**Waterproof FPV racing quadcopter, five-inch class**

**Who needs it and why**
- Drone retailers ask for a racing quadcopter for pilots who film surfers, boats and kayaks. Ordinary ones are lost at the first landing on water.
- It is sold assembled, without battery, remote control or goggles.

**What it must do**
- Float upright and take off from fresh or salt water at full payload.
- Carry 566 g: the battery pack with its strap, and an action camera of up to 160 g.
- Run on a 6S pack, 22.2 V, and give 17 N of thrust per rotor in bursts.
- Reach 150 km/h.
- Let the pilot aim the flight camera by hand, from level to at least 35° up, and hold that aim.
- Let the pilot fetch recordings without dismounting the video unit, and change a propeller with one hand tool.

**Limits**
- Empty mass: 650 g at most.
- Plan size with the propellers turning: 330 × 330 mm at most, for the carrying case.
- IP67, -10 to 40 °C.

**What it must fit**
- Battery: XT60 plug, 15.6 × 8.1 mm; strap 20 mm wide.
- Action camera: standard mount with two 3 mm fingers and an M5 bolt.
- Bought video unit: camera 25.5 × 20 × 14.8 mm, 1 W; transmitter 33.5 × 33.5 × 13 mm, 9 W, with a USB-C socket and a microSD slot.

**Volume and cost**
- 1,000 a year.
- Works cost: 480 euros at most. Tooling is written off in the first year.

**The maker**
- A small machining and assembly shop.
- It cuts no carbon-fibre laminate and prints no flexible plastics.

---

**What the water and the throttle ask for**

My mass budget is 562 g empty: 544 g of pieces, about 12 g of leads and about 6 g of parts on the boards. So the craft flies at 562 + 566 = 1,128 g and weighs 11.1 N. Four rotors at 17 N would load it with 68 / 1.128 = 60 m/s², gravity included. The payload then pulls on the belly with 0.566 × 60 = 34 N. Submerged, the craft must displace more than its own mass.

**Keeping it afloat inside the case**

1. **Floats above the arms.** Floats outside the propellers would make the craft 2 × (80.3 + 65 + 43) = 377 mm wide, and the case allows 330. Floats under the propellers would stand in the fast wash. I lay two floats, 43 × 290 mm, on top of the arms and hang the motors below. The floats then lie in the slower inflow, and the pack under the belly keeps the weight low. The price is that motors and propellers start under water.

2. **Rotor spacing.** A 227 mm motor diagonal puts the motors 160.5 mm apart. Propellers of 130 mm leave 30.5 mm between tips and sweep 291 mm overall.

3. **Float foam.** The two floats hold about 820 ml of closed-cell polyethylene foam of 30 kg/m³ and weigh 25 g. The shop buys this foam in as tube and cuts it. Its only closed-cell foam in stock has 150 kg/m³; floats of that would weigh 123 g and take the empty craft to 660 g. The rest of the craft, with its sealed housing, displaces about 230 ml, and the payload 226 ml if I take it as dense as 2.5 g/ml. That makes 820 + 230 + 226 = 1,276 ml for 1,128 g, with 148 g to spare in fresh water. That counts the housing's 58 ml, which stand above the floats; before it dips, at most 90 g are to spare. Floats 220 mm long would hold only 620 ml, and the craft would be about 45 g too heavy to float. At 290 mm they end level with the propellers' sweep. A 7 × 3 mm laminate rod runs through the whole length of each float. Two M3 × 30 screws hold it on 20 mm nylon posts.

**Stiff arms without carbon fibre**

4. **Sandwich arms.** A plain phenolic arm 5.5 mm thick would bend about 1.7 mm under 17 N. Solid aluminium would weigh about 1.6 times as much as a sandwich. I bond 0.5 mm faces of 7075-T6 to a 4.5 mm phenolic core, which is about four times as stiff as plain phenolic and bends 0.4 mm. Just outside the plates the two legs of the root are together about 12 mm wide. The stress in the faces is 17 × 72.5 / 27.8 = 44 MPa, far below the yield of about 500 MPa, even if a hole's edge triples it. One arm shape serves both diagonals when turned over.

5. **Centre.** Two 2.5 mm phenolic plates clamp the arm roots. The roots leave 22 mm between front and rear arms for the 20 mm strap. The rubber pad is 4 mm thick and stands 1.35 mm proud of the screw heads, so the pack rests on rubber.

**Motors that run flooded**

6. **Drive.** A 1,960 rpm/V outrunner gives 4.9 mN·m per ampere. At 40 A that is 0.2 N·m, which I estimate turns the propeller at 33,000 rpm for 17 N. With all four pulling, the controller holds the sum to 100 A. Each motor then has 25 A, 0.12 N·m and an estimated 11 N: 44 N in all, four times the weight. There is no gearing.

7. **Thrust path.** Because the motor hangs, thrust presses the propeller against the bell, the bell against the shaft's collar, and the shaft onto a 684 bearing. A bearing this small takes about a quarter of its 220 N static rating along the axis, so 55 N against 17 N. The nut only clamps. The bearings are stainless, the windings rely on their enamel, and the motor has no seals.

8. **Propeller.** The pitch is about 90 mm. At 36,000 rpm that is 600 × 0.09 = 54 m/s, or 194 km/h before slip.

**A dry, cool and aimable video unit**

9. **Housing.** The transmitter makes 9 W. Through a 1.8 mm nylon wall behind it the drop would be 9 × 0.0018 / (0.25 × 0.00112) = 58 K; through aluminium it is negligible. The step to the air governs: in still air the shells would warm by about 10 / (10 × 0.0093) = 108 K. The pilot can switch the transmitter off, but a cut-out for the ground has to be worked out. I mill two shells from 6061. Casting tools at roughly 20,000 euros would add 20 euros to each of the first 1,000 craft, so milling pays only if it costs less than that above casting. The transmitter screws flat to the finned rear wall.

10. **Seals.** A 1 mm O-ring lies round the front shell's spigot in a 0.8 mm gap, a 20% squeeze. The three joint screws stand outside it in blind holes. A 13.2 × 8 mm port on top passes a microSD card and the body of a USB-C plug. Its gasket is squeezed until cover and shell touch.

11. **Tilt.** Two shell fingers lie between three of the top bracket, on one M5 bolt. Disc springs press on them with about 325 N, and keep most of it when the plastic settles. Four faces at a friction of 0.2 hold 325 × 4 × 0.2 × 5.45 mm = 1.4 N·m. At 40° up, full thrust on a head of about 105 g (6.3 N at 14 mm) and drag (about 1.7 N at 30 mm) ask for about 0.14 N·m. Shoulders on the bracket stop the travel at 0° and 40°.

12. **Cage.** Two milled 5.5 mm side plates arch over the boards. Three spacers join them and carry the bracket. Bracket, action-camera block and tail block are sintered PA12, since the shop prints no flexible plastics. Whether PA12 stays firm beside the warm housing depends on the housing's temperature, which is still open.

**Boards in the wet**

13. **Local sealing.** One sealed box for all boards would need a gland for each of twelve motor leads. Instead milled covers sit on a 0.3 mm silicone bead, and silicone covers every pad outside them. At 25 A per motor, two 1.4 mΩ transistors lose 2 × 0.0014 × 25² = 1.75 W, or 7 W in all, and more when hot. Thermal pads carry this heat to the covers.

**Leads**

- Three leads run under each arm, held by tape, and rise through the window in its root.
- The battery leads run from the XT60 in the tail block to the speed controller.
- A twisted four-core lead rises through the bracket to the housing, with slack for the tilt.

**Making**

- Routed phenolic: arm cores, plates, float rods.
- Laser-cut sheet: arm faces, port covers, gasket, pads, status window.
- Extruded foam tube, cut, rounded at the ends and pierced: floats.
- Etched and reflowed FR4: speed controller, flight controller, light boards.
- Milled aluminium, anodised: side plates, shells, board covers.
- Turned: motor bases, bells, flux rings, titanium shafts, spacers, posts, lens ring. Bases and bells are then milled.
- Sintered nylon: three blocks, which need no tool.
- Injection moulded polycarbonate: propellers only. They are used up fastest and their blades would be slow to machine.
- Bought: stators, magnets, bearings, video unit, antennas, receiver, plug and fasteners.

**Assembly and service**

1. Press the nuts into the upper plate, bond the arm faces, and press a float nut into each arm's tip. Clamp arms and tail block between the plates.
2. Build the motors, hang them and tape their leads.
3. Fit the speed controller on its grommets; solder and seal its leads. Add the flight controller.
4. Close the video housing and test it for leaks.
5. Build the cage round the bracket and bolt on the housing. Solder and seal its leads beside the stack, then lower the cage and screw its feet from below.
6. Assemble the floats on the bench and screw them to the arms.
7. Check the directions of rotation, then fit pad and propellers. Pack the action camera's bolt and nut.

A propeller comes off with one M5 flange nut. To change an arm, the motor leads must be unsoldered, because they pass through its closed window.

**Check against the brief**

| Target | Verdict |
|---|---|
| Float upright and take off at full payload | To be tested; at full payload the craft displaces a calculated 1,276 g of fresh water and has a mass of 1,128 g. The floats cover part of the propellers' inflow along their whole sweep, which may cost some thrust |
| Carry 566 g in flight | To be tested; estimated thrust is about four times the weight |
| 17 N per rotor on 6S | To be tested for one rotor at 40 A; missed when all four pull at once, since the 100 A limit leaves an estimated 11 N each. Four at 40 A would overload the XT60. Question to the buyer: will 17 N from one rotor at a time do? |
| 150 km/h | To be tested; pitch speed is 194 km/h, but the drag must first be set against the thrust left at 150 km/h |
| Aim from level to 35° | Met: 0 to 40° |
| Aim holds | To be tested; 1.4 N·m calculated |
| Recordings without dismounting | Met: four screws open the top port |
| Propeller with one tool | Met: an 8 mm spanner, with the rotor held by hand |
| 650 g empty | Met: 562 g budgeted |
| 330 × 330 mm | Met: 291 × 291 mm |
| IP67, -10 to 40 °C | Missed at the battery plug, whose mouth lets water in, and by the transmitter in still air, which overheats without a cut-out; the rest to be tested |
| Battery, action camera and video unit fit | Met: 22 mm for the strap, a 15.8 × 8.3 mm seat for the plug, 3.2 mm slots for the fingers, and a room 33.8 mm square and 29.8 mm deep for transmitter, pad and camera (13 + 2 + 14.8). The action camera's M5 bolt must cross 29 mm of cage and take a nut, so an M5 × 40 bolt and lock nut are packed with the craft |
| 480 euros | Not shown: pieces, work and each craft's share of the propeller moulds must be added up before release. Milled shells, sintered blocks and a single arm shape are meant to serve it |

Weak spots: the battery plug's mouth is unsealed, so salt water can reach its pins. A seal between the pack's plug and the tail block must keep it out. Its form has to be worked out and tried, because water can also come through the back of the pack's plug, along the wires. The motors depend on their enamel. Their 440C bearings can pit in salt water, so rinsing and a replacement interval have to be worked out. There is no fuse or stop button; disarming by radio or losing the signal stops the motors. A short circuit could set the pack alight, so the red battery lead needs a fuse at the plug; its rating has to be worked out, to last through 100 A in flight, and so does its place on so short a lead. At the full 100 A a pack lasts under a minute.

The model that follows still lacks the plug's seal, the fuse and the transmitter's cut-out, and leaves out the packed bolt and nut. I can't release the craft until seal, fuse and cut-out are in, the open sums are done and the buyer has answered on thrust.

design.py (build123d, millimetres) builds the pieces and their assembly, and ends with product, the parts list, where each made piece names the folder of its shop programs. Its other words: bodies: what moves as one, the first standing still; joins: how the copies of a body hold; joints: a tree, each at 0 in the pose drawn; holds_by: the pair that keeps a setting, or hand, or load; stops: copies that meet at the end of a range; cables: drawn only; order: each copy with the way it comes from, and how far; show: about six seconds of the product at work; in_place: wound, tied or threaded where it sits; yearly: how many are made in a year; spec: the ratings, loads, sizes and flows of such a product; drives: what moves each axis; tools: tool points with their payload; balances: it walks, flies, swims or balances; tolerances: datums, sizes and fits that matter, by piece. Part 1 of 3:

FILE: design.py
"""Waterproof five-inch FPV quadcopter with floats. The nose points to -y, the propeller nuts stand on the floor."""
import math

from build123d import *


# ---- Screws and nuts
M3_CLEAR = 3.2
M5_CLEAR = 5.2
PRESS_NUT_SHANK, PRESS_NUT_L, PRESS_NUT_D, PRESS_NUT_H = 4.2, 1.5, 5.56, 1.5  # M3 broaching nut for laminates, as KFS2-M3
KNURL_CLEAR = 4.8  # passes the nut's knurl, 4.68 over its teeth
WASHER_D, WASHER_T = 8, 1
FLANGE_NUT_H = 6.8
HINGE_WASHER = (5.3, 10, 1)
DISC_SPRING, DISC_CONE, DISC_SQUEEZE = (5.2, 10, 0.5), 0.25, 0.19  # DIN 2093 A 10, 325 N

# ---- Heights, from the floor up
HUB_H = 7
MOTOR_H = 20.2
ARM_T = 5.5
PLATE_T = 2.5
ARM_Z = FLANGE_NUT_H + HUB_H + MOTOR_H
ARM_TOP = ARM_Z + ARM_T
BELLY = ARM_Z - PLATE_T
DECK = ARM_TOP + PLATE_T

# ---- Frame. Outlines are corners (x, y, radius)
DIAGONAL = 227
REACH = DIAGONAL / 2
MOTOR_XY = REACH * math.cos(math.radians(45))
MOTOR_PCD = 16  # standard 16 mm M3 motor mount
MOTOR_RELIEF = 7
STACK_PITCH = 30.5  # standard 30.5 mm M3 stack
STACK = STACK_PITCH / 2
EAR = (28, 23)
CAGE_IN, SIDE_T = 9, 5.5
CAGE_OUT = CAGE_IN + SIDE_T
FOOT = (CAGE_IN + SIDE_T / 2, 27)
TAIL = (FOOT[0], 40)
FLOAT_XY = 88.5
NOSE = 32.5
ARM_ROOT = [(34, 23.5, 30), (24, 11, 1), (8.6, 11, 2), (8.6, NOSE, 1), (17.5, NOSE, 15)]  # in the frame's x and y; the battery's 20 mm strap passes between the roots
ARM_WINDOW = [(37.5, 39.2, 1.3), (15.8, 29.3, 1.6), (18.2, 20.8, 1.6)]
ARM_SIDE = [(60, 5.6, 100), (80, 4.8, 150), (99.5, 5, 14), (107.3, 10.6, 3.8), (113.5, 8, 5), (120.2, 10.4, 3.8), (129.2, 3, 3.5)]  # along the arm, and half its width
ARM_FACE = 0.5
ARM_CELLS, ARM_CELL = (59, 76, 93), (14, 5.2)  # closed between the faces
ARM_TAPES = {"root": (49.5, 59.5, 7.2, 5.9), "tip": (86, 96, 4.9, 5.2)}  # from, to, and the arm's half width at both
PLATE_EARS = [(27.7, -29.7, 4.5), (34.8, -23, 4.5), (22, -7, 5), (22, 7, 5), (34.8, 23, 4.5), (27.7, 29.7, 4.5)]
LOWER_PLATE = [(15.5, -NOSE, 4), (15.5, -18.5, 1.6), *PLATE_EARS, (15.5, 18.5, 1.6), (15.5, 51, 4), (9.5, 51, 1), (7, 46, 3)]
UPPER_PLATE = [(18.5, -21, 3), *PLATE_EARS, (15.5, 18.5, 1.6), (15.5, 44, 3), (6.5, 44, 3), (6.5, 23.5, 3)]
TAIL_WINDOW = (12, 15, 32)  # width, length, middle
BELLY_WINDOW = (14, 10, 3)
BELLY_HOLE = (3.5, -15)
DECK_WINDOW = 18
PAD_T = 4  # stands 1.35 proud of the screws' heads
PAD = [(4, -24, 2.5), (4, -28, 1), (8, -28, 1), (8, -23.3, 2.5), (13.5, -23.3, 1), (13.5, -20.5, 1), (10, -19, 3), (10, -10, 4), (16.5, -10, 1.5),
       (16.5, 10, 1.5), (10, 10, 4), (10, 19, 3), (13.5, 20.5, 1), (13.5, 23.3, 1)]

# ---- Cage. Outlines are corners (y, z, radius)
BOSS, BOSS_D = (-31.5, 50), 10
SPACERS = [(-21.5, 75.8), (-2.5, 73.8), (25, 70.5)]
SPACER_D, SPACER_THREAD = 5, 7.5
LUG = (-30.5, 65)
SIDE = [(-21.5, ARM_TOP, 0), (-32.5, ARM_TOP, 0), (-39.6, 50.3, 7), (-33, 58, 5), (-34.3, 66.5, 3.2), (-29, 71.5, 6), (-23.2, 81.4, 3.6), (-16.5, 76.6, 5), (-10, 75.5, 12),
        (-3, 78.2, 8), (12, 73.8, 30), (29.7, 74.4, 4.5), (29, 64.5, 10), (35.5, DECK, 0), (23.5, DECK, 0), (23.5, 66.5, 9), (-23.5, 66.5, 8), (-23.5, 52, 10), (-21.5, 45, 10)]
SIDE_RECESS = [(-42, 61.2, 0), (-26.6, 61.2, 3.6), (-26.6, 67.2, 2), (-29, 69, 1.2), (-26, 72.6, 2), (-17.9, 72.2, 3.4), (-17.9, 86, 0), (-42, 86, 0)]
RECESS_DEPTH = 2.5
SIDE_POCKETS = [[(-16.4, 68, 1.6), (-6.4, 68, 1.6), (-6.4, 74.2, 1.6), (-16.4, 74.2, 1.6)], [(1.4, 68, 1.6), (21, 68, 1.6), (21, 72, 1.6), (1.4, 73.2, 1.6)],
                [(25, 49, 1.6), (32, 49, 1.6), (28.6, 61, 1.6), (25, 61, 1.6)]]  # under the light board
SIDE_POCKET_DEPTH = 4
SIDE_CHAMFER = 0.4
FOOT_THREAD = 4.8
FINGER_T, FINGER_GAP, FINGER_R = 3, 3.2, 7.5  # action-camera finger mount, M5
FINGER_X, FINGER_EDGE = FINGER_GAP, 0.7
LIP_W, HEEL_Y = 16.8, -21.2  # the finger block's foot
HINGE = (-10.4, 82.8)
HINGE_DROP = 9.5
TILT, TILT_MOST = 13.5, 40
STOP_ARM = 6
BRACKET_Z = 66.5
BRACKET_DECK = 79
BRACKET_WALL = 2.4
BRACKET_HOLLOW = [(2, BRACKET_Z, 0), (2, 72.4, 0), (15, 72.4, 0), (21.5, 84, 0), (39, 75.5, 0), (39, BRACKET_Z, 0)]
CABLE_SLOT = (12, 3.6, -26.9)  # width, length, middle
RECEIVER = (12, 19, 4)
RECEIVER_SLOPE = 27
RECEIVER_AT = (37.7, 82.7)
BUZZER_D, BUZZER_H, BUZZER_Y = 9, 5, 8.5
PLUG = (15.6, 8.1, 16)  # XT60
PLUG_PITCH, PLUG_PIN, PLUG_TAIL = 7.2, 3.5, 3
PLUG_AT, PLUG_LEAN = (55.5, 37.6), 35
HOLDER_W, HOLDER_T, HOLDER_L = 18.6, 12, 24.5
LEAD_WAY_W, LEAD_WAY_Z = 12.6, 55.2  # for the battery leads

# ---- Floats
FLOAT_D, FLOAT_L, FLOAT_AFT = 43, 290, 0
FLOAT_BORE, FLOAT_EDGE = 6, 2.5  # the rod stretches the bore
POST_D, POST_H = 7, 20
ROD_W, ROD_T, ROD_L = 7, 3, 289
ROD_NOSE, ROD_TIP = 5.5, 2.4  # leads it into the foam
FLOAT_Z = ARM_TOP + POST_H + ROD_T / 2
BAND_W, BAND_T = 38, 0.15
BAND_AHEAD = 6  # of its screw

# ---- Motor 2307.5
BASE_T, LOBE_R, WAIST_R = 4, 2.7, 6.5
BEARING = (4, 9, 4)  # 684
BEARINGS = (3.2, 12.2)
BEARING_SEAT, SEAT_BAND = BEARING[1] - 0.012, [-0.007, 0.008]  # N7: still tight when the motor is hot
TUBE_D, TUBE_SEAT_D, TUBE_BORE = 11, 12.2, 7.8
TUBE_TOP = BEARINGS[1] + BEARING[2]
STATOR_D, STATOR_H, STATOR_Z, SLOTS = 23, 7.5, 7.8, 12
COIL_END = 1.7
POLES, MAGNET_T, MAGNET_H, MAGNET_ARC, MAGNET_Z = 14, 1.3, 7.5, 18, 7.8
BELL_D, RING_BORE, RING_Z, RING_TOP = 28.4, 26.2, 7.4, 16.7
MAGNET_TOP = MAGNET_Z + MAGNET_H
TOOTH_W, TOOTH_H = 1.5, 1  # the comb that spaces the magnets
SPIGOT_Z, SPIGOT_BORE = MAGNET_TOP - TOOTH_H, 24.4
BELL_FLOOR, BELL_RIM, BELL_TOP, SEAT_D = 17.6, 17.9, 19.2, 12
BELL_WINDOWS = 6
BELL_WINDOW = [(5.6, 0, 1.6), (10.7, -4.6, 1.6), (12.2, 0, 6), (10.7, 4.6, 1.6)]
SHAFT_END, COLLAR_D, COLLAR_Z, STUD_D, STUD_THREAD, STUD_CHAMFER = 2.4, 7, 16.7, 5, 8, 0.5
STUD_L = HUB_H + FLANGE_NUT_H  # through the nut's nylon ring
JOURNAL_D = BEARING[0] - 0.005  # slides out of the bearings when the end screw is undone
SHAFT_SEAT, SHAFT_TAP = STUD_D + 0.03, 4.5
SHAFT_WASHER_T = 0.5

# ---- Propeller, 130 mm, 3.6 inch pitch. Rows: radius, leading edge, trailing edge, rise over the chord, thickness
HUB_D, HUB_DRAFT = 13, 0.07
HUB_BORE = STUD_D + 0.1
HUB_POCKET = (4.5, 1.5, 50, 5.4)  # radius of its middle, width, arc, depth
DIAPHRAGM = 1.2  # the gate across the bore, which is drilled out
BLADES = 3
BLADE_ROOT, ROOT_BLEND = (4, 4, -4.6, 3.6, 3), 0.5  # each blade thickens toward the hub, and blends into it
BLADE = [BLADE_ROOT, (11, 5.1, -5, 5.4, 2), (20, 6.5, -6.5, 6, 1.8), (30, 5.4, -7.3, 5.6, 1.6), (40, 3.8, -7.4, 4, 1.4),
         (50, 2.6, -6.3, 2.6, 1.3), (58, 1.9, -4.4, 1.6, 1.25), (62.5, 1.6, -2.9, 1.05, 1.2), (65, 1, -1.4, 0.55, 1.2)]
BLADE_EDGE = 0.6  # tip and edges are as thin as the shop fills polycarbonate
CAMBER = 0.03
ROTORS = [(-1, 1, -77), (-1, -1, -160), (1, 1, -126), (1, -1, -96)]  # motors 1 to 4: side, end, and where a blade points

# ---- Electronics
BOARD_T = 1.6
GROMMET_D, GROMMET_H, GROMMET_NECK, GROMMET_LIP = 5.8, 8.6, 4, 3.8  # the boards ride 0.9 clear of nuts and socket
GROMMET_Z = DECK + PRESS_NUT_H
ESC_Z = GROMMET_Z + GROMMET_LIP
FC_Z = ESC_Z + GROMMET_H
ESC = [(19, -20.4, 3), (19, -12.8, 1), (22.9, -11.9, 0.8), (22.9, 11.9, 0.8), (19, 12.8, 1), (19, 20, 3), (12, 20, 1), (11.2, 22.7, 1)]
FLANK = STACK - GROMMET_D / 2  # the grommets locate the covers
ESC_COVER = [(FLANK, -17, 1.5), (FLANK, -FLANK, 2), (18.6, -FLANK, 1.5), (18.6, FLANK, 1.5), (FLANK, FLANK, 2), (FLANK, 17, 1.5)]
ESC_COVER_H = 2.6
COVER_BED = 0.3  # of silicone, between each cover's rim and its board
SEALANT_T, SEALANT_SKIN = 1.8, 0.8  # over soldered leads, and over pads that have none
SEALANT_HEAP, SEALANT_COLLAR = 4, 2.3  # over the battery leads' joints, and round the capacitor's foot
BRIDGE_X, HEAT_PAD = 14.9, (3.4, 21.8, 1.25)  # transistors, and the pads that the covers squeeze onto them to take their heat
PHASE_PAD_X, PHASE_PITCH = 21, 3.8  # every pad of the speed controller lies 1 clear of its covers
PHASE_PADS = [(k + 0.5) * PHASE_PITCH for k in (2, 1, 0)]
BATTERY_PAD = (7, 20.1)
PAD_PITCH, ESC_ROW, FC_ROWS = 2.1, -18.9, (16.8, 14)  # solder pads of the signal leads
LIGHT_PADS = (10.7, -14.9)
STATUS_AT, STATUS_PITCH, STATUS_WINDOW = (12.3, -5), 2.6, (8.2, 3, 1)  # three status lights
FC_EAR_R, FC_HALF = 3.8, 18.5
FC_COVER = [(18.2, -11.6, 1.5), (18.2, 11.6, 1.5)]
FC_COVER_H = 3.3
COVER_WALL, COVER_ROOF, COVER_PANEL, COVER_RIB, COVER_BOSS = 0.8, 1, 0.3, 1.6, 5
USB, USB_R = (8.94, 3.2, 7.3), 1.2  # USB-C receptacle
USB_WAY, USB_TONGUE = (8.34, 2.56, 6.2), (6.7, 0.7)
USB_Y, USB_MOUTH = 5.8, FC_HALF + 0.9
CAPACITOR_D, CAPACITOR_L, CAPACITOR_Y, CAPACITOR_PITCH = 10, 12.5, 23, 5
LIGHT_T, LIGHT_LEAD = 0.8, (-24.3, 61.6)
LIGHT = [(-32.6, 55.8, 1), (-22.4, 55.8, 1), (-22.4, 66.8, 5), (22.4, 66.8, 8), (24.5, 46, 1), (33.2, 46, 1), (27.9, 66.9, 1), (21.6, 67.3, 2), (21.6, 73.1, 1), (12, 73.1, 10),
         (0.9, 76.2, 0.8), (0.9, 70.4, 2.8), (-5.9, 70.4, 2.8), (-5.9, 75.6, 0.8), (-17.4, 75.6, 1), (-17.4, 71.8, 2), (-26.2, 71.8, 1.5), (-26.2, 60.7, 2.5), (-32.6, 60.7, 1)]

# ---- Camera head: z is the line of sight, y is up, the origin lies on the front face
HEAD_W, HEAD_R, HEAD_CHAMFER = 40, 5, 1
FRONT_L, FRONT_WALL = 21.4, 4.8
REAR_L, REAR_WALL, ROOM, ROOM_R = 15, 1.8, 33.8, 3.2
REAR_Z = -FRONT_L
BACK_Z = REAR_Z - REAR_L
PIVOT = (-HEAD_W / 2 - HINGE_DROP, REAR_Z - FINGER_R)
CAMERA, CAMERA_PLAY = (25.5, 20, 14.8), 0.05
CAMERA_RIB, SCREW_RIB = 17, 6  # widths of the ribs beside and above the camera
HOLLOW, HOLLOW_FLOOR, HOLLOW_R, HOLLOW_L = 18.3, -17.5, 10.2, 10  # the room is undercut ahead of the ribs
SEAL_T, SEAL_SEAT = 1, 0.8  # gasket and small O-rings are squeezed 20% when metal meets metal
GASKET_PLAY = 0.2
TONGUE = (18, 8.4, 5.2, 1.25)  # width at the seam, width at its tip, length, thickness
TONGUE_PLAY, TONGUE_SCREW, JOINT_THREAD = 0.1, 2.9, 4.3  # the screws stand so far ahead of the seam, in blind holes
RECESS = TONGUE[3] + TONGUE_PLAY / 2
LEAD_IN = 0.25
SOCKET = HEAD_W - 2 * (TONGUE[3] + LEAD_IN)  # the rear shell's bore for the front shell's spigot
SHELL_SPIGOT, SHELL_SPIGOT_L = SOCKET - 0.1, 2.6
GROOVE, GROOVE_W, GROOVE_AFT = SOCKET - 2 * SEAL_SEAT, 1.3, 0.5  # for the O-ring round the spigot
RAIL = [(0, 11.7, 1.6), (1.2, 12.7, 0.3), (1.2, 13.2, 0.3), (0, 14.2, 1.6)]  # out from the side, and up
FINS, FIN_W, FIN_PITCH, FIN_H, FIN_L = 5, 1.4, 4.6, 1.6, 20
LENS_THREAD, LENS_PITCH, LENS_SEAL_D, LENS_SEAL_DEPTH = 24, 0.75, 27.8, 1.2
RELIEF_D, RELIEF_W, RELIEF_Z = 22.9, 1.2, -1  # the lens thread runs out in it
RING_D, RING_H, RING_NECK_D, RING_NECK_H, RING_APERTURE = 32.5, 6, 29, 2.5, 20
WINDOW_D, WINDOW_T = 29, 1.5
LENS_D, LENS_L = 18, 8.6
TRANSMITTER, TRANSMITTER_T, TRANSMITTER_PITCH, TRANSMITTER_SEAL_D = 33.5, 13, 25.5, 5
ANTENNA_X, ANTENNA_Z, ANTENNA_BOSS, ANTENNA_BOSS_H, ANTENNA_THREAD = 14.4, -7, 10.6, 0.5, 5
ANTENNA_BEND, ANTENNA_SPLAY = 9.5, 48
GLAND_AT, GLAND_THREAD = (-5, -8), 5  # x, z
PORT_COVER_T, PORT_COVER_L = 1.2, 14.6
COVER_SCREW_L, COVER_THREAD, COVER_DRILL = 2.8, 2.15, 2.7  # M1.6, blind, so that no water follows the screws
SIDE_COVER_W, TOP_COVER_W = 21.8, 26
SIDE_SCREWS = [(-8, 1), (8, 1)]  # across the cover, and aft of its middle
TOP_SCREWS = [(x, aft) for x in (-10.3, 10.3) for aft in (-3.4, 4.6)]
VENTS, VENT_PITCH, VENT_AFT = 8, 2.6, -4.7
LINK_PORT, LINK_PORT_D = (3.4, 1.5), 3  # on the left side
DATA_PORT, DATA_AFT = (13.2, 8, 1.1), 0.9  # on top; passes a USB-C plug's body, 12.35 x 6.5, and a microSD card, 11 x 1
USB_AFT, CARD_AFT, CARD_SLOT = DATA_AFT - 0.35, DATA_AFT + 2.9, (11.2, 1.2, 15)  # in the transmitter
PORT_RIM = 1.5  # the seat of each port's seal


# ---- Helpers
def outline(corners):
    """A face from corners (x, y, radius)."""
    points = [Vector(c[0], c[1]) for c in corners]
    ends, edges = [], []
    for k, point in enumerate(points):
        back, on = (points[k - 1] - point).normalized(), (points[(k + 1) % len(points)] - point).normalized()
        half, radius = math.acos(back.dot(on)) / 2, corners[k][2]
        leg = radius / math.tan(half)
        ends.append((point + back * leg, point + on * leg))
        if radius:
            edges.append(Edge.make_three_point_arc(ends[-1][0], point + (back + on).normalized() * (radius / math.sin(half) - radius), ends[-1][1]))
    for k, (start, _) in enumerate(ends):
        assert (start - ends[k - 1][1]).dot(points[k] - points[k - 1]) > 0, f"the radii at {corners[k]} don't fit"
        edges.append(Edge.make_line(ends[k - 1][1], start))
    face = Face(Wire(edges))
    return face if face.normal_at().Z > 0 else -face


def both_sides(half):
    """The corners of a right half, and their mirror images."""
    return [*half, *((-x, y, r) for x, y, r in reversed(half))]


def four(x, y):
    return [(sx * x, sy * y) for sx in (-1, 1) for sy in (-1, 1)]


def two(x, y):
    return [(-x, y), (x, y)]


def on_arm(x, y, *rest):
    """A point of the frame, along and across the arm."""
    return ((x + y) / math.sqrt(2), (y - x) / math.sqrt(2), *rest)


def turned(profile):
    """The section (radius, z) of a round piece, ready to revolve."""
    return Plane.XZ * outline([(*p, 0)[:3] for p in profile])


def drill(at, toward, d, depth):
    """A hole with the point of a drill, to be subtracted."""
    with BuildPart() as hole:
        revolve(turned([(0, 0), (d / 2, 0), (d / 2, depth), (0, depth + 0.18 * d)]), Axis.Z)
    return Plane(at, z_dir=toward) * hole.part


def tapped(at, toward, d, pitch, depth):
    """A blind thread with the drilled hole under it, to be subtracted."""
    core, floor = (d - pitch) / 2, depth + 1.6 * pitch
    with BuildPart() as hole:
        revolve(turned([(0, 0), (d / 2, 0), (d / 2, depth), (core, depth), (core, floor), (0, floor + 0.364 * core)]), Axis.Z)
    return Plane(at, z_dir=toward) * hole.part


UP = (Align.CENTER, Align.CENTER, Align.MIN)
DOWN = (Align.CENTER, Align.CENTER, Align.MAX)


# ---- Frame
def arm_plan(nut_hole):
    """Lies along x from the middle of the frame. Turned over, it serves the other diagonal."""
    with BuildSketch(mode=Mode.PRIVATE) as plan:
        add(outline([*(on_arm(*c) for c in ARM_ROOT), *ARM_SIDE, *((u, -v, r) for u, v, r in reversed(ARM_SIDE))]))
        add(outline([on_arm(*c) for c in ARM_WINDOW]), mode=Mode.SUBTRACT)
        with Locations(on_arm(STACK, STACK), on_arm(*EAR), on_arm(*FOOT)):
            Circle(M3_CLEAR / 2, mode=Mode.SUBTRACT)
        with Locations((REACH, 0)):
            Circle(MOTOR_RELIEF / 2, mode=Mode.SUBTRACT)
            with PolarLocations(MOTOR_PCD / 2, 4, 45):
                Circle(M3_CLEAR / 2, mode=Mode.SUBTRACT)
        with Locations(on_arm(FLOAT_XY, FLOAT_XY)):
            Circle(nut_hole / 2, mode=Mode.SUBTRACT)
    return plan.sketch_local


def make_arm():
    with BuildPart() as arm:
        with BuildSketch():
            add(arm_plan(PRESS_NUT_SHANK))
            with Locations(*((u, 0) for u in ARM_CELLS)):
                SlotOverall(*ARM_CELL, mode=Mode.SUBTRACT)
        extrude(amount=ARM_T - 2 * ARM_FACE)
    return arm.part


def make_arm_face():
    with BuildPart() as face:
        extrude(arm_plan(KNURL_CLEAR), amount=ARM_FACE)
    return face.part


def make_lower_plate():
    with BuildPart() as plate:
        with BuildSketch():
            add(outline(both_sides(LOWER_PLATE)))
            with Locations(*four(STACK, STACK), *four(*EAR), *four(*FOOT), *two(*TAIL)):
                Circle(M3_CLEAR / 2, mode=Mode.SUBTRACT)
            for width, length, y in (TAIL_WINDOW, BELLY_WINDOW):
                with Locations((0, y)):
                    RectangleRounded(width, length, 3, mode=Mode.SUBTRACT)
            with Locations((0, BELLY_HOLE[1])):
                Circle(BELLY_HOLE[0] / 2, mode=Mode.SUBTRACT)
        extrude(amount=PLATE_T)
    return plate.part


DECK_NUTS = [*four(STACK, STACK), *four(*EAR), *two(*TAIL)]


def make_upper_plate():
    with BuildPart() as plate:
        with BuildSketch():
            add(outline(both_sides(UPPER_PLATE)))
            with Locations(*DECK_NUTS):
                Circle(PRESS_NUT_SHANK / 2, mode=Mode.SUBTRACT)
            with Locations(*two(*FOOT)):
                Circle(M3_CLEAR / 2, mode=Mode.SUBTRACT)
            RectangleRounded(DECK_WINDOW, DECK_WINDOW, 4, mode=Mode.SUBTRACT)
        extrude(amount=PLATE_T)
    return plate.part


def make_battery_pad():
    with BuildPart() as pad:
        with BuildSketch():
            add(outline(both_sides(PAD)))
            with Locations((0, BELLY_WINDOW[2])):
                RectangleRounded(*BELLY_WINDOW[:2], 3, mode=Mode.SUBTRACT)
            with Locations((0, BELLY_HOLE[1])):
                Circle(BELLY_HOLE[0] / 2, mode=Mode.SUBTRACT)
        extrude(amount=PAD_T)
    return pad.part


def make_arm_tape(place):
    """Cloth tape round the arm and the motor's leads."""
    start, end, *halves = ARM_TAPES[place]
    with BuildPart() as tape:
        for wall, mode in ((0.3, Mode.ADD), (0, Mode.SUBTRACT)):
            loft([Plane.YZ.offset(u) * outline(both_sides([(3.2 + wall / 2, -1.7 - wall, 1), (w + wall, -wall / 2, wall), (w + wall, ARM_T + wall, wall)]))
                  for u, w in zip((start, end), halves)], ruled=True, mode=mode)
    return tape.part


# ---- Cage
FEET = [(-FOOT[1], ARM_TOP), (FOOT[1], DECK)]


def make_side_plate_left():
    """Lies flat: x runs aft, y up, z outward."""
    with BuildPart() as plate:
        extrude(outline(SIDE), amount=SIDE_T)
        chamfer(plate.edges().group_by(Axis.Z)[-1], SIDE_CHAMFER)
        extrude(Plane.XY.offset(SIDE_T) * outline(SIDE_RECESS), amount=-RECESS_DEPTH, mode=Mode.SUBTRACT)
        for pocket in SIDE_POCKETS:
            extrude(Plane.XY.offset(SIDE_T) * outline(pocket), amount=-SIDE_POCKET_DEPTH, mode=Mode.SUBTRACT)
        with Locations(Plane.XY.offset(SIDE_T)):
            with Locations(*SPACERS):
                Hole(M3_CLEAR / 2)
            with Locations(LUG):
                Hole(3 / 2)
            with Locations(BOSS):
                Hole(BOSS_D / 2)
        for y, z in FEET:
            add(tapped((y, z, SIDE_T / 2), (0, 1, 0), 3, 0.5, FOOT_THREAD), mode=Mode.SUBTRACT)
    return plate.part


def make_side_plate_right():
    with BuildPart() as plate:
        add(mirror(make_side_plate_left(), Plane.YZ, mode=Mode.PRIVATE))
    return plate.part


def make_cross_spacer():
    r, length = SPACER_D / 2, 2 * CAGE_IN
    with BuildPart() as spacer:
        revolve(turned([(1.5, 0), (r - 0.3, 0), (r, 0.3), (r, length - 0.3), (r - 0.3, length), (1.5, length),
                        (1.5, length - SPACER_THREAD), (1.25, length - SPACER_THREAD), (1.25, SPACER_THREAD), (1.5, SPACER_THREAD)]), Axis.Z)
    return spacer.part


def make_finger_block():
    """The front action-camera mount. Its bosses lie in the side plates; its foot on the lower plate and its heel against the upper plate keep it from turning."""
    y, z = BOSS
    with BuildPart() as block:
        with BuildSketch(Plane.YZ):
            with Locations(BOSS):
                Circle(FINGER_R)
            add(outline([(-NOSE, ARM_TOP + 0.3, 0), (y + FINGER_R, ARM_TOP + 0.3, 0), (y + FINGER_R, z, 0), (y - 5.5, z - 5, 0)]))
        extrude(amount=CAGE_IN, both=True)
        with Locations((0, (y + FINGER_R - NOSE) / 2, ARM_Z)):
            Box(LIP_W, y + FINGER_R + NOSE, ARM_T + 0.3, align=UP)
        with Locations((0, (y + FINGER_R + HEEL_Y) / 2, ARM_Z)):
            Box(LIP_W, HEEL_Y - y - FINGER_R, DECK - ARM_Z, align=UP)
        with Locations((0, y, z)):
            Cylinder(BOSS_D / 2 - 0.1, 2 * CAGE_OUT, rotation=(0, 90, 0))
            Cylinder(M5_CLEAR / 2, 2 * CAGE_OUT, rotation=(0, 90, 0), mode=Mode.SUBTRACT)
        with Locations(*((x, y, z - FINGER_R - 0.5) for x in (-FINGER_X, FINGER_X))):
            Box(FINGER_GAP, 20, 20, align=UP, mode=Mode.SUBTRACT)
        for x, half in ((-FINGER_X, FINGER_GAP / 2), (FINGER_X, FINGER_GAP / 2), (-CAGE_IN, 0), (CAGE_IN, 0)):
            with BuildSketch(Plane.XY.offset(z)), Locations((x, y + FINGER_R)):
                add(outline(both_sides([(half, -FINGER_EDGE, 0), (half + FINGER_EDGE + 0.2, 0.2, 0)]) if half else [(0, -FINGER_EDGE, 0), *((s * (FINGER_EDGE + 0.2), 0.2, 0) for s in (1, -1))]))
            revolve(axis=Axis((0, y, z), (1, 0, 0)), revolution_arc=225, mode=Mode.SUBTRACT)  # breaks the fingers' edges
    return block.part


def tilt_stop(tilt, aft):
    """Where the underside of the head meets the bracket at that tilt."""
    a = math.radians(tilt)
    return (HINGE[0] + HINGE_DROP * math.sin(a) + aft * math.cos(a), HINGE[1] + HINGE_DROP * math.cos(a) - aft * math.sin(a), 0)


RECEIVER_SEAT = Pos(0, *RECEIVER_AT) * Rot(-RECEIVER_SLOPE, 0, 0)


def make_top_bracket():
    """Three fingers for the camera head, a loop for its cable, and pockets for buzzer and receiver."""
    slope = [(RECEIVER_SEAT * Pos(0, s, 0)).position for s in (-12.6, 12.6)]
    profile = [(-24, BRACKET_Z, 0), (-30.8, 72.6, 1), (-30.8, 75, 1), (-23.4, 80, 3), tilt_stop(0, -STOP_ARM), (-7, 91.3, 8), tilt_stop(TILT_MOST, STOP_ARM),
               (2.5, BRACKET_DECK, 1), (14, BRACKET_DECK, 1), (19, 88.4, 2), (slope[0].Y, slope[0].Z, 2), (slope[1].Y, slope[1].Z, 1), (46.4, BRACKET_Z, 0)]
    with BuildPart() as bracket:
        extrude(Plane.YZ * outline(profile), amount=CAGE_IN, both=True)
        with BuildSketch(Plane.XY.offset(BRACKET_Z)):
            with Locations(*two(CAGE_IN + 1, -31.8)):
                Rectangle(6.4, 6.4, rotation=45)
            with Locations((0, CABLE_SLOT[2])):
                RectangleRounded(*CABLE_SLOT[:2], 1.5)
        extrude(amount=20, mode=Mode.SUBTRACT)
        for x in (-FINGER_X, FINGER_X):
            with BuildSketch(Plane.YZ.offset(x)):
                with Locations(HINGE):
                    Circle(FINGER_R + 0.4)
                with Locations((HINGE[0], BRACKET_DECK + 0.6)):
                    Rectangle(30, 20, align=(Align.CENTER, Align.MIN))
            extrude(amount=FINGER_GAP / 2, both=True, mode=Mode.SUBTRACT)
        with BuildSketch(Plane.YZ):
            with Locations(*SPACERS):
                Circle(SPACER_D / 2 + 0.1)
            with Locations(HINGE):
                Circle(M5_CLEAR / 2)
        extrude(amount=CAGE_IN, both=True, mode=Mode.SUBTRACT)
        extrude(Plane.YZ * outline(BRACKET_HOLLOW), amount=CAGE_IN - BRACKET_WALL, both=True, mode=Mode.SUBTRACT)
        with Locations(RECEIVER_SEAT):
            Box(RECEIVER[0] + 0.4, RECEIVER[1] + 0.4, 2 * RECEIVER[2], mode=Mode.SUBTRACT)
        with Locations((0, BUZZER_Y, BRACKET_DECK - BUZZER_H)):
            Cylinder(BUZZER_D / 2 + 0.15, BUZZER_H + 2, align=UP, mode=Mode.SUBTRACT)
        with Locations((0, BUZZER_Y, BRACKET_Z), (0, 32.5, BRACKET_Z)):
            Cylinder(2.2, 22, align=UP, mode=Mode.SUBTRACT)  # ways for the leads
        for x in (-4.5, 0, 4.5):
            add(drill((x, 49, 70.5), (0, -1, 0), 3, 8), mode=Mode.SUBTRACT)  # sockets for antenna tubes
    return bracket.part


PLUG_SEAT = Pos(0, *PLUG_AT) * Rot(PLUG_LEAN, 0, 0)


def plug_section(play=0.0):
    """XT60: the square side is plus, and lies toward +x with the red lead; the chamfered side is minus."""
    w, t = PLUG[0] / 2 + play, PLUG[1] / 2 + play
    return outline([(w, -t, 0.5), (w, t, 0.5), (2.6 - w, t, 0.5), (-w, t - 2.6, 0.5), (-w, 2.6 - t, 0.5), (2.6 - w, -t, 0.5)])


def make_tail_block():
    """Fills the tail between the plates, and holds the battery plug."""
    brow, knee, chin, lip, back = ((PLUG_SEAT * Pos(0, side * HOLDER_T / 2, z)).position for side, z in ((-1, HOLDER_L - 1), (-1, 11), (-1, 0), (1, 0), (1, HOLDER_L)))
    top = BRACKET_Z - 0.4
    with BuildPart() as block:
        with BuildSketch(Plane.XY.offset(ARM_Z)):
            add(outline(both_sides([(6, 40, 2), (6, NOSE + 0.5, 0.5), (15.3, NOSE + 0.5, 1), (15.3, 51, 3), (HOLDER_W / 2 - 1, 51, 0), (HOLDER_W / 2 - 1, chin.Y, 0)])))
            with Locations(*two(*TAIL)):
                Circle(M3_CLEAR / 2, mode=Mode.SUBTRACT)
        extrude(amount=ARM_T)
        profile = [(brow.Y, top), (brow.Y, brow.Z), (knee.Y, knee.Z), (knee.Y, chin.Z), (chin.Y, chin.Z), (lip.Y, lip.Z), (back.Y, back.Z), (back.Y, top)]
        extrude(Plane.YZ * outline([(y, z, 0) for y, z in profile]), amount=HOLDER_W / 2, both=True)
        extrude(PLUG_SEAT * Pos(0, 0, -3) * plug_section(0.1), amount=PLUG[2] + 3, mode=Mode.SUBTRACT)
        with Locations((0, brow.Y, LEAD_WAY_Z)):
            Box(LEAD_WAY_W, 6, top - LEAD_WAY_Z, align=UP, mode=Mode.SUBTRACT)
        with Locations(PLUG_SEAT):
            Box(LEAD_WAY_W, PLUG[1] - 1.5, 45, align=UP, mode=Mode.SUBTRACT)
            with Locations(*((x, HOLDER_T / 2, HOLDER_L - 4) for x in (-3.5, 3.5))):
                Cylinder(1.1, 8, rotation=(90, 0, 0), mode=Mode.SUBTRACT)  # for a cable tie
    return block.part


def make_plug_sealant():
    """Fills the tail block's channel round the plug's solder tails."""
    with BuildPart() as sealant:
        with Locations((0, 0, PLUG[2])):
            Box(LEAD_WAY_W, PLUG[1] - 1.5, 2 * PLUG_TAIL, align=UP)
            with Locations(*two(PLUG_PITCH / 2, 0)):
                Cylinder(PLUG_PIN / 2, PLUG_TAIL, align=UP, mode=Mode.SUBTRACT)
    return sealant.part


# ---- Floats
def make_float():
    """Lies along z, about its middle, with its tail toward +z."""
    with BuildPart() as foam:
        revolve(turned([(FLOAT_BORE / 2, -FLOAT_L / 2), (FLOAT_D / 2, -FLOAT_L / 2, FLOAT_EDGE), (FLOAT_D / 2, FLOAT_L / 2, FLOAT_EDGE), (FLOAT_BORE / 2, FLOAT_L / 2)]), Axis.Z)
        with Locations(*((0, 0, z - FLOAT_AFT) for z in (-FLOAT_XY, FLOAT_XY))):
            Cylinder(POST_D / 2, FLOAT_D + 2, rotation=(90, 0, 0), mode=Mode.SUBTRACT)
    return foam.part


def make_float_rod():
    """Goes in nose first, until its square end lies in the float's front face: then its holes meet the float's."""
    with BuildPart() as rod:
        with BuildSketch():
            add(outline(both_sides([(ROD_W / 2, -ROD_L / 2, 2), (ROD_W / 2, ROD_L / 2 - ROD_NOSE, 4), (ROD_TIP / 2, ROD_L / 2, 1)])))
            with Locations((0, -FLOAT_XY), (0, FLOAT_XY)):
                Circle(M3_CLEAR / 2, mode=Mode.SUBTRACT)
        extrude(amount=ROD_T)
    return rod.part


def make_float_post():
    r = POST_D / 2
    with BuildPart() as post:
        revolve(turned([(M3_CLEAR / 2, 0), (r - 0.3, 0), (r, 0.3), (r, POST_H - 0.3), (r - 0.3, POST_H), (M3_CLEAR / 2, POST_H)]), Axis.Z)
    return post.part


def make_float_band():
    """Filament tape round the foam, pierced with it."""
    with BuildPart() as band:
        with BuildSketch(Plane.XZ.offset(BAND_AHEAD)):
            Circle(FLOAT_D / 2 + BAND_T)
            Circle(FLOAT_D / 2, mode=Mode.SUBTRACT)
        extrude(amount=-BAND_W)
        Cylinder(POST_D / 2 + 0.2, FLOAT_D + 2, mode=Mode.SUBTRACT)
    return band.part


# ---- Motor
def make_motor_base():
    seat, bore, tube = BEARING_SEAT / 2, TUBE_BORE / 2, TUBE_D / 2
    with BuildPart() as base:
        with BuildSketch() as cross:
            Circle(WAIST_R)
            with PolarLocations(MOTOR_PCD / 4, 4):
                SlotCenterToCenter(MOTOR_PCD / 2, 2 * LOBE_R)
            fillet([v for v in cross.vertices() if abs(math.hypot(v.X, v.Y) - WAIST_R) < 0.01], 2.1)
            with PolarLocations(MOTOR_PCD / 2, 4):
                Circle(3 / 2, mode=Mode.SUBTRACT)
        extrude(amount=BASE_T)
        revolve(turned([(0, BASE_T), (TUBE_SEAT_D / 2, BASE_T), (TUBE_SEAT_D / 2, STATOR_Z), (tube, STATOR_Z), (tube, TUBE_TOP - 0.3), (tube - 0.3, TUBE_TOP), (0, TUBE_TOP)]), Axis.Z)
        revolve(turned([(0, 0), (seat + 0.3, 0), (seat, 0.3), (seat, BEARINGS[0] + BEARING[2]), (bore, BEARINGS[0] + BEARING[2]), (bore, BEARINGS[1]), (seat, BEARINGS[1]),
                        (seat, TUBE_TOP - 0.3), (seat + 0.3, TUBE_TOP), (0, TUBE_TOP)]), Axis.Z, mode=Mode.SUBTRACT)
    return base.part


def make_stator_core():
    with BuildPart() as core:
        with BuildSketch(Plane.XY.offset(STATOR_Z)):
            Circle(STATOR_D / 2)
            Circle(STATOR_D / 2 - 0.7, mode=Mode.SUBTRACT)
            with PolarLocations(STATOR_D / 2, SLOTS, 180 / SLOTS):
                Rectangle(3, 1.3, mode=Mode.SUBTRACT)
            with PolarLocations(8.7, SLOTS):
                Rectangle(4.8, 1.6)
            Circle(6.7)
            Circle(TUBE_D / 2 + 0.02, mode=Mode.SUBTRACT)
        extrude(amount=STATOR_H)
    return core.part


def make_windings():
    """Twelve coils, joined by the wire that runs from one to the next."""
    middle = STATOR_Z + STATOR_H / 2
    with BuildPart() as coil:
        loft([Plane((r, 0, middle), x_dir=(0, 0, 1), z_dir=(1, 0, 0)) * outline(both_sides([(STATOR_H / 2 + end, -w, w - 0.1), (STATOR_H / 2 + end, w, w - 0.1)]))
              for r, end, w in ((6.8, COIL_END - 0.5, 1.65), (10.4, COIL_END, 2.3))], ruled=True)
        with Locations((8.7, 0, middle)):
            Box(6, 1.6, STATOR_H, mode=Mode.SUBTRACT)
    with BuildPart() as windings:
        with PolarLocations(0, SLOTS):
            add(coil.part)
        revolve(turned([(6.5, STATOR_Z - 0.8), (7.3, STATOR_Z - 0.8), (7.3, STATOR_Z - 0.1), (6.5, STATOR_Z - 0.1)]), Axis.Z)
    return windings.part


def make_bearing_ring(inner):
    low, high = (BEARING[0] / 2, 2.8) if inner else (2.85, BEARING[1] / 2)
    with BuildPart() as ring:
        if inner:
            revolve(turned([(low, 0), (high, 0), (high, BEARING[2]), (low, BEARING[2])]), Axis.Z)
        else:
            revolve(turned([(low, 0.3), (3.8, 0.3), (3.8, 0), (high, 0), (high, BEARING[2]), (3.8, BEARING[2]), (3.8, BEARING[2] - 0.3), (low, BEARING[2] - 0.3)]), Axis.Z)
    return ring.part


def make_bell():
    """Each magnet stands between two teeth of its spigot, and against the floor between them."""
    r, spigot = BELL_D / 2, RING_BORE / 2 - 0.02
    with BuildPart() as bell:
        revolve(turned([(STUD_D / 2, BELL_FLOOR), (SPIGOT_BORE / 2, BELL_FLOOR), (SPIGOT_BORE / 2, SPIGOT_Z), (spigot - 0.3, SPIGOT_Z), (spigot, SPIGOT_Z + 0.3), (spigot, RING_TOP), (r, RING_TOP),
                        (r, BELL_RIM), (r - 1.3, BELL_TOP), (SEAT_D / 2 + 1, BELL_TOP), (SEAT_D / 2, MOTOR_H), (STUD_D / 2, MOTOR_H)]), Axis.Z)
        with BuildSketch(Plane.XY.offset(MOTOR_H)):
            with PolarLocations(0, BELL_WINDOWS):
                add(outline(BELL_WINDOW))
        extrude(amount=BELL_FLOOR - MOTOR_H, mode=Mode.SUBTRACT)
        with BuildSketch(Plane.XY.offset(SPIGOT_Z)):
            Circle(r)
            with PolarLocations(r, POLES, MAGNET_ARC / 2 + 180 / POLES):
                Rectangle(5, TOOTH_W, mode=Mode.SUBTRACT)
        extrude(amount=TOOTH_H, mode=Mode.SUBTRACT)
    return bell.part


def make_flux_ring():
    with BuildPart() as ring:
        revolve(turned([(RING_BORE / 2, RING_Z), (BELL_D / 2, RING_Z), (BELL_D / 2, RING_TOP), (RING_BORE / 2, RING_TOP)]), Axis.Z)
    return ring.part


def make_magnet():
    r = RING_BORE / 2 - 0.02
    with BuildPart() as magnet:
        revolve(turned([(r - MAGNET_T, MAGNET_Z), (r, MAGNET_Z), (r, MAGNET_TOP), (r - MAGNET_T, MAGNET_TOP)]), Axis.Z, MAGNET_ARC)
    return magnet.part


def make_shaft():
    r, top = JOURNAL_D / 2, MOTOR_H + STUD_L
    with BuildPart() as shaft:
        revolve(turned([(0, SHAFT_END), (r - 0.2, SHAFT_END), (r, SHAFT_END + 0.2), (r, TUBE_TOP), (2.7, TUBE_TOP), (2.7, COLLAR_Z), (COLLAR_D / 2, COLLAR_Z), (COLLAR_D / 2, BELL_FLOOR),
                        (SHAFT_SEAT / 2, BELL_FLOOR), (SHAFT_SEAT / 2, MOTOR_H - 0.5), (STUD_D / 2, MOTOR_H - 0.2), (STUD_D / 2, top - STUD_CHAMFER), (STUD_D / 2 - STUD_CHAMFER, top), (0, top)]), Axis.Z)
        add(tapped((0, 0, SHAFT_END), (0, 0, 1), 2.5, 0.45, SHAFT_TAP), mode=Mode.SUBTRACT)
    return shaft.part


# ---- Propeller
def camber_line(row, hand, s):
    """The middle of the blade at s, from 0 at the leading to 1 at the trailing edge."""
    r, lead, trail, rise, _ = row
    return Vector(r, hand * (lead + (trail - lead) * s), HUB_H / 2 + rise * (0.5 - s) + 4 * CAMBER * (lead - trail) * s * (1 - s))


def blade_section(row, hand):
    stations = (0, 0.1, 0.3, 0.55, 0.8, 1)
    fullness = (0, 0.68, 1, 0.86, 0.46, 0)
    sides = [[camber_line(row, hand, s) + Vector(0, 0, way * (BLADE_EDGE + (row[4] - BLADE_EDGE) * f) / 2) for s, f in zip(stations, fullness)] for way in (1, -1)]
    back, face = (Edge.make_spline(points, parameters=list(stations)) for points in sides)
    return Face(Wire([back, Edge.make_line(sides[0][-1], sides[1][-1]), face, Edge.make_line(sides[1][0], sides[0][0])]))


def make_propeller(hand):
    """hand: 1 lifts when it turns anticlockwise, seen from above; -1 clockwise."""
    with BuildPart() as blade:
        loft([blade_section(row, hand) for row in BLADE])
    with BuildPart() as propeller:
        Cone(HUB_D / 2, HUB_D / 2 - HUB_DRAFT, HUB_H, align=UP, rotation=(0, 0, 60))
        with PolarLocations(0, BLADES):
            add(blade.part)
        fillet(propeller.edges(Select.NEW), ROOT_BLEND)
        Cylinder(HUB_BORE / 2, HUB_H, align=UP, mode=Mode.SUBTRACT)
        radius, width, arc, depth = HUB_POCKET
        with BuildSketch(Plane.XY.offset(HUB_H)), PolarLocations(0, BLADES):
            SlotArc(Edge.make_circle(radius, start_angle=180 / BLADES - arc / 2, end_angle=180 / BLADES + arc / 2), width)
        extrude(amount=-depth, taper=1, mode=Mode.SUBTRACT)
    return propeller.part


def make_propeller_ccw():
    return make_propeller(1)


def make_propeller_cw():
    return make_propeller(-1)


# ---- Electronics
CAPACITOR_PLACE = Pos(0, CAPACITOR_Y, 0.3) * Rot(-90, 0, 0)  # from the top face of its board
USB_SEAT = Plane((USB_MOUTH, USB_Y, -USB[1] / 2), x_dir=(0, 1, 0), z_dir=(1, 0, 0))  # from the underside of its board


def make_speed_controller():
    with BuildPart() as board:
        with BuildSketch():
            add(outline(both_sides(ESC)))
            with Locations(*four(STACK, STACK)):
                Circle(GROMMET_NECK / 2, mode=Mode.SUBTRACT)
        extrude(amount=BOARD_T)
    return board.part


def make_flight_controller():
    with BuildPart() as board:
        with BuildSketch() as shape:
            RectangleRounded(2 * FC_HALF, 2 * FC_HALF, 5)
            with Locations(*four(STACK, STACK)):
                Circle(FC_EAR_R)
            fillet([v for v in shape.vertices() if abs(max(abs(v.X), abs(v.Y)) - FC_HALF) < 0.01], 1)
            with Locations(*four(STACK, STACK)):
                Circle(GROMMET_NECK / 2, mode=Mode.SUBTRACT)
        extrude(amount=BOARD_T)
    return board.part


def make_light_board(hand):
    with BuildPart() as board:
        extrude(outline([(hand * y, z, r) for y, z, r in LIGHT]), amount=LIGHT_T)
    return board.part


def make_light_board_left():
    return make_light_board(1)


def make_light_board_right():
    return make_light_board(-1)


def inset(corners, by):
    """The corners of a right-angled outline about the origin, moved inward."""
    return [(x - by, y - math.copysign(by, y), r) for x, y, r in corners]


def cover_room(half):
    return outline(both_sides([(x, y, 1.6) for x, y, _ in inset(half, COVER_WALL)]))


def board_cover(half, height, ribs):
    """A lid that is sealed on over the parts. Ribs at these angles part the sunk panels of its roof."""
    with BuildPart() as cover:
        extrude(outline(both_sides(half)), amount=height)
        extrude(cover_room(half), amount=height - COVER_ROOF, mode=Mode.SUBTRACT)
        with BuildSketch(Plane.XY.offset(height)) as panels:
            add(outline(both_sides([(x, y, 1.1) for x, y, _ in inset(half, COVER_RIB)])))
            Circle(COVER_BOSS / 2, mode=Mode.SUBTRACT)
            smooth = [Vector(v) for v in panels.vertices()]
            for angle in ribs:
                Rectangle(40, COVER_RIB, rotation=angle, align=(Align.MIN, Align.CENTER), mode=Mode.SUBTRACT)
            fillet([v for v in panels.vertices() if all((Vector(v) - p).length > 0.01 for p in smooth)], 1.1)
        extrude(amount=-COVER_PANEL, mode=Mode.SUBTRACT)
    return cover.part


def make_speed_controller_cover():
    return board_cover(ESC_COVER, ESC_COVER_H, (0, 90, 180, 270))


def make_flight_controller_cover():
    with BuildPart() as cover:
        add(board_cover(FC_COVER, FC_COVER_H, (90, 270)))
        with BuildSketch(), Locations(STATUS_AT):
            SlotOverall(STATUS_WINDOW[0] + 0.1, STATUS_WINDOW[1] + 0.1, rotation=90)
        extrude(amount=FC_COVER_H, mode=Mode.SUBTRACT)
    return cover.part


def cover_seal(half):
    """A bead of silicone under a cover's rim. It seals, and keeps the metal off the copper."""
    with BuildPart() as bead:
        with BuildSketch():
            add(outline(both_sides(half)))
            add(cover_room(half), mode=Mode.SUBTRACT)
        extrude(amount=COVER_BED)
    return bead.part


def make_speed_controller_seal():
    return cover_seal(ESC_COVER)


def make_flight_controller_seal():
    return cover_seal(FC_COVER)


def make_speed_controller_sealant(leads):
    """Covers all of one face that lies outside the cover, with every pad and solder joint on it. Its collar seals the capacitor's leads and steadies the can."""
    with BuildPart() as sealant:
        with BuildSketch():
            add(outline(both_sides(ESC)))
            add(outline(both_sides(ESC_COVER)), mode=Mode.SUBTRACT)
            with Locations(*four(STACK, STACK)):
                Circle(GROMMET_D / 2 + 0.05, mode=Mode.SUBTRACT)
            with Locations(*four(FLANK + 1, FLANK + 1)):
                Rectangle(4, 4, mode=Mode.SUBTRACT)
        extrude(amount=SEALANT_T if leads else SEALANT_SKIN)
        if leads:
            half, edge, rim = *ESC[-1][:2], ESC_COVER[-1][1]
            with BuildSketch(), Locations((0, (rim + edge) / 2)):
                RectangleRounded(2 * half, edge - rim, 1)
            extrude(amount=SEALANT_HEAP)
            fillet(sealant.edges().group_by(Axis.Z)[-1], 0.8)
            with Locations(CAPACITOR_PLACE * Pos(0, 0, edge - CAPACITOR_Y)):
                Cylinder(CAPACITOR_D / 2 + SEALANT_SKIN, SEALANT_COLLAR, align=UP)
            add(CAPACITOR_PLACE * make_capacitor(), mode=Mode.SUBTRACT)
    return sealant.part


def make_flight_controller_sealant():
    """Covers one bank of pads, the spare ones too."""
    with BuildPart() as sealant:
        with Locations((0, (FC_COVER[1][1] + FC_HALF) / 2)):
            Box(2 * FLANK - 0.2, FC_HALF - FC_COVER[1][1], SEALANT_T, align=UP)
    return sealant.part

def make_flight_controller_skin():
    """Covers the underside, with its boot and test pads and the pins of the USB socket. It fills the socket's flanks, and a bead closes the board's edge over it."""
    with BuildPart() as sealant:
        with BuildSketch():
            RectangleRounded(2 * FC_HALF, 2 * FC_HALF, 5)
            with Locations(*four(STACK, STACK)):
                Circle(FC_EAR_R, mode=Mode.SUBTRACT)
        extrude(amount=-SEALANT_SKIN)
        with Locations((FC_HALF + SEALANT_SKIN / 2, USB_Y)):
            Box(SEALANT_SKIN, USB[0] + 2 * SEALANT_SKIN, 2 * SEALANT_SKIN)
        with BuildSketch(USB_SEAT):
            RectangleRounded(USB[0], USB[1], USB_R)
        extrude(amount=-USB[2], mode=Mode.SUBTRACT)
    return sealant.part


def make_light_sealant():
    with BuildPart() as sealant:
        with BuildSketch():
            RectangleRounded(3.4, 6, 1)
        extrude(amount=SEALANT_T)
        fillet(sealant.edges().group_by(Axis.Z)[-1], 0.8)
    return sealant.part


def make_status_window():
    with BuildPart() as window:
        with BuildSketch():
            SlotOverall(*STATUS_WINDOW[:2], rotation=90)
        extrude(amount=STATUS_WINDOW[2])
    return window.part


def make_heat_pad():
    with BuildPart() as pad:
        Box(*HEAT_PAD, align=DOWN)
    return pad.part


def make_grommet():
    r, neck, groove = GROMMET_D / 2, GROMMET_NECK / 2, GROMMET_LIP + BOARD_T
    with BuildPart() as grommet:
        revolve(turned([(1.52, 0), (r, 0, 0.5), (r, GROMMET_LIP), (neck, GROMMET_LIP), (neck, groove), (r, groove), (r, GROMMET_H, 0.5), (1.52, GROMMET_H)]), Axis.Z)
    return grommet.part


def make_capacitor():
    """Along z from its foot; the leads point down."""
    r = CAPACITOR_D / 2
    with BuildPart() as can:
        revolve(turned([(0, 0), (r, 0, 0.6), (r, 1.5), (r - 0.4, 2.1), (r, 2.7), (r, CAPACITOR_L, 0.6), (0, CAPACITOR_L)]), Axis.Z)
        with Locations(*two(CAPACITOR_PITCH / 2, 0)):
            Cylinder(0.3, 4.4, align=DOWN)
    return can.part


def usb_way():
    """The room that a USB-C receptacle has for the plug, below z = 0."""
    with BuildPart() as room:
        with BuildSketch():
            RectangleRounded(*USB_WAY[:2], 1.1)
            Rectangle(*USB_TONGUE, mode=Mode.SUBTRACT)
        extrude(amount=-USB_WAY[2])
    return room.part


def make_usb_socket():
    """The mouth lies on z = 0."""
    with BuildPart() as socket:
        with BuildSketch():
            RectangleRounded(USB[0], USB[1], USB_R)
        extrude(amount=-USB[2])
        add(usb_way(), mode=Mode.SUBTRACT)
    return socket.part


def make_usb_plug():
    """Drawn free: the socket squeezes its wall by 20%."""
    with BuildPart() as plug:
        with BuildSketch():
            SlotOverall(10.4, 4.4)
        extrude(amount=1.6)
        fillet(plug.edges().group_by(Axis.Z)[-1], 0.6)
        with BuildSketch():
            RectangleRounded(USB_WAY[0] + 0.44, USB_WAY[1] + 0.44, 1.32)
            Rectangle(*USB_TONGUE, mode=Mode.SUBTRACT)
        extrude(amount=-4.5)
    return plug.part


def make_battery_plug():
    """XT60 with pins; the mouth lies on z = 0."""
    with BuildPart() as plug:
        extrude(plug_section(), amount=PLUG[2])
        extrude(plug_section(-0.8), amount=8, mode=Mode.SUBTRACT)
        with Locations(*((x, 0, 1) for x, _ in two(PLUG_PITCH / 2, 0))):
            Cylinder(PLUG_PIN / 2, PLUG[2] + PLUG_TAIL - 1, align=UP)
    return plug.part


def make_receiver():
    with BuildPart() as receiver:
        Box(*RECEIVER, align=DOWN)
        fillet(receiver.edges().filter_by(Axis.Z), 1)
        chamfer(receiver.edges().group_by(Axis.Z)[-1], 0.4)
    return receiver.part


def make_buzzer():
    with BuildPart() as buzzer:
        Cylinder(BUZZER_D / 2, BUZZER_H, align=DOWN)
        Cylinder(1, 1.5, align=DOWN, mode=Mode.SUBTRACT)
    return buzzer.part


# ---- Camera head
def head_side(k, z=0.0, out=0.0):
    """The plane of a side of the head (0 left, 1 top, 2 right, 3 underside): x runs across it, y aft, z outward."""
    return Plane(Rot(0, 0, 90 * k) * Plane((HEAD_W / 2 + out, 0, z), x_dir=(0, -1, 0), z_dir=(1, 0, 0)).location)


def shell_section(width):
    """A square whose corners run round the room's."""
    return outline(both_sides([(width / 2, s * width / 2, ROOM_R + (width - ROOM) / 2) for s in (-1, 1)]))


def tongue(play=0.0):
    """In the plane of a side, from the seam: the outline of a tongue, with a foot behind the seam; wider by play."""
    wide, narrow, length, _ = TONGUE
    return outline(both_sides([(wide / 2 + 4, 4, 1.6), (wide / 2 + 4, 0, 1.6), (wide / 2 + play, 0, 1.7 - play), (narrow / 2 + play / 2, -length - play, 1.6 + play)]))


TONGUE_SIDES = range(3)
RIB_FACE = CAMERA[0] / 2 + CAMERA_PLAY
FRONT_ROOM = [(ROOM / 2, -ROOM / 2, ROOM_R), *((x, s * CAMERA_RIB / 2, r) for s in (-1, 1) for x, r in ((ROOM / 2, 2.2), (RIB_FACE, 1))[::-s]),
              (ROOM / 2, ROOM / 2, ROOM_R), (SCREW_RIB / 2, ROOM / 2, 2.2), (SCREW_RIB / 2, RIB_FACE, 1)]
FRONT_HOLLOW = [(HOLLOW, HOLLOW_FLOOR, HOLLOW_R), (HOLLOW, HOLLOW, HOLLOW_R)]


def make_front_shell():
    """Its ribs keep the camera level, and take the three screws outside the seal."""
    with BuildPart() as shell:
        with BuildSketch():
            RectangleRounded(HEAD_W, HEAD_W, HEAD_R)
        extrude(amount=-FRONT_L)
        chamfer(shell.edges().group_by(Axis.Z)[-1], HEAD_CHAMFER)
        for k in TONGUE_SIDES:
            extrude(head_side(k, REAR_Z) * tongue(TONGUE_PLAY), amount=-RECESS, mode=Mode.SUBTRACT)
        extrude(Plane.XY.offset(REAR_Z) * shell_section(SHELL_SPIGOT), amount=-SHELL_SPIGOT_L)
        chamfer(shell.edges().group_by(Axis.Z)[0], LEAD_IN)
        with BuildSketch(Plane.XY.offset(REAR_Z - GROOVE_AFT)):
            add(shell_section(HEAD_W))
            add(shell_section(GROOVE), mode=Mode.SUBTRACT)
        extrude(amount=-GROOVE_W, mode=Mode.SUBTRACT)
        for x in (-ANTENNA_X, ANTENNA_X):
            with Locations(Plane((x, HEAD_W / 2 + ANTENNA_BOSS_H, ANTENNA_Z), z_dir=(0, 1, 0))):
                Cylinder(ANTENNA_BOSS / 2, HEAD_R + ANTENNA_BOSS_H, align=DOWN)
                Cylinder(ANTENNA_THREAD / 2, 5.4, align=DOWN, mode=Mode.SUBTRACT)
                Cylinder(ANTENNA_THREAD / 2 - 0.25, 6.2, align=DOWN, mode=Mode.SUBTRACT)
        extrude(Plane.XY.offset(-FRONT_WALL) * outline(both_sides(FRONT_ROOM)), amount=-FRONT_L, mode=Mode.SUBTRACT)
        extrude(Plane.XY.offset(REAR_Z) * shell_section(ROOM), amount=-SHELL_SPIGOT_L, mode=Mode.SUBTRACT)
        extrude(Plane.XY.offset(-FRONT_WALL) * outline(both_sides(FRONT_HOLLOW)), amount=-HOLLOW_L, mode=Mode.SUBTRACT)
        Cylinder(LENS_THREAD / 2, FRONT_WALL, align=DOWN, mode=Mode.SUBTRACT)
        Cylinder(LENS_SEAL_D / 2, LENS_SEAL_DEPTH, align=DOWN, mode=Mode.SUBTRACT)
        for k in TONGUE_SIDES:
            floor = head_side(k, REAR_Z + TONGUE_SCREW, -RECESS)
            add(tapped(floor.origin, -floor.z_dir, 2, 0.4, JOINT_THREAD), mode=Mode.SUBTRACT)
        with Locations(Plane((GLAND_AT[0], -HEAD_W / 2, GLAND_AT[1]), z_dir=(0, -1, 0))):
            Cylinder(GLAND_THREAD / 2, 6, align=DOWN, mode=Mode.SUBTRACT)
    return shell.part


COVER_Z = REAR_Z - REAR_L / 2
COVER_SCREWS = [SIDE_SCREWS, TOP_SCREWS, SIDE_SCREWS]
REAR_SIDE = [*((HEAD_W / 2 + out, y, r) for out, y, r in RAIL), (HEAD_W / 2, HEAD_W / 2, HEAD_R)]
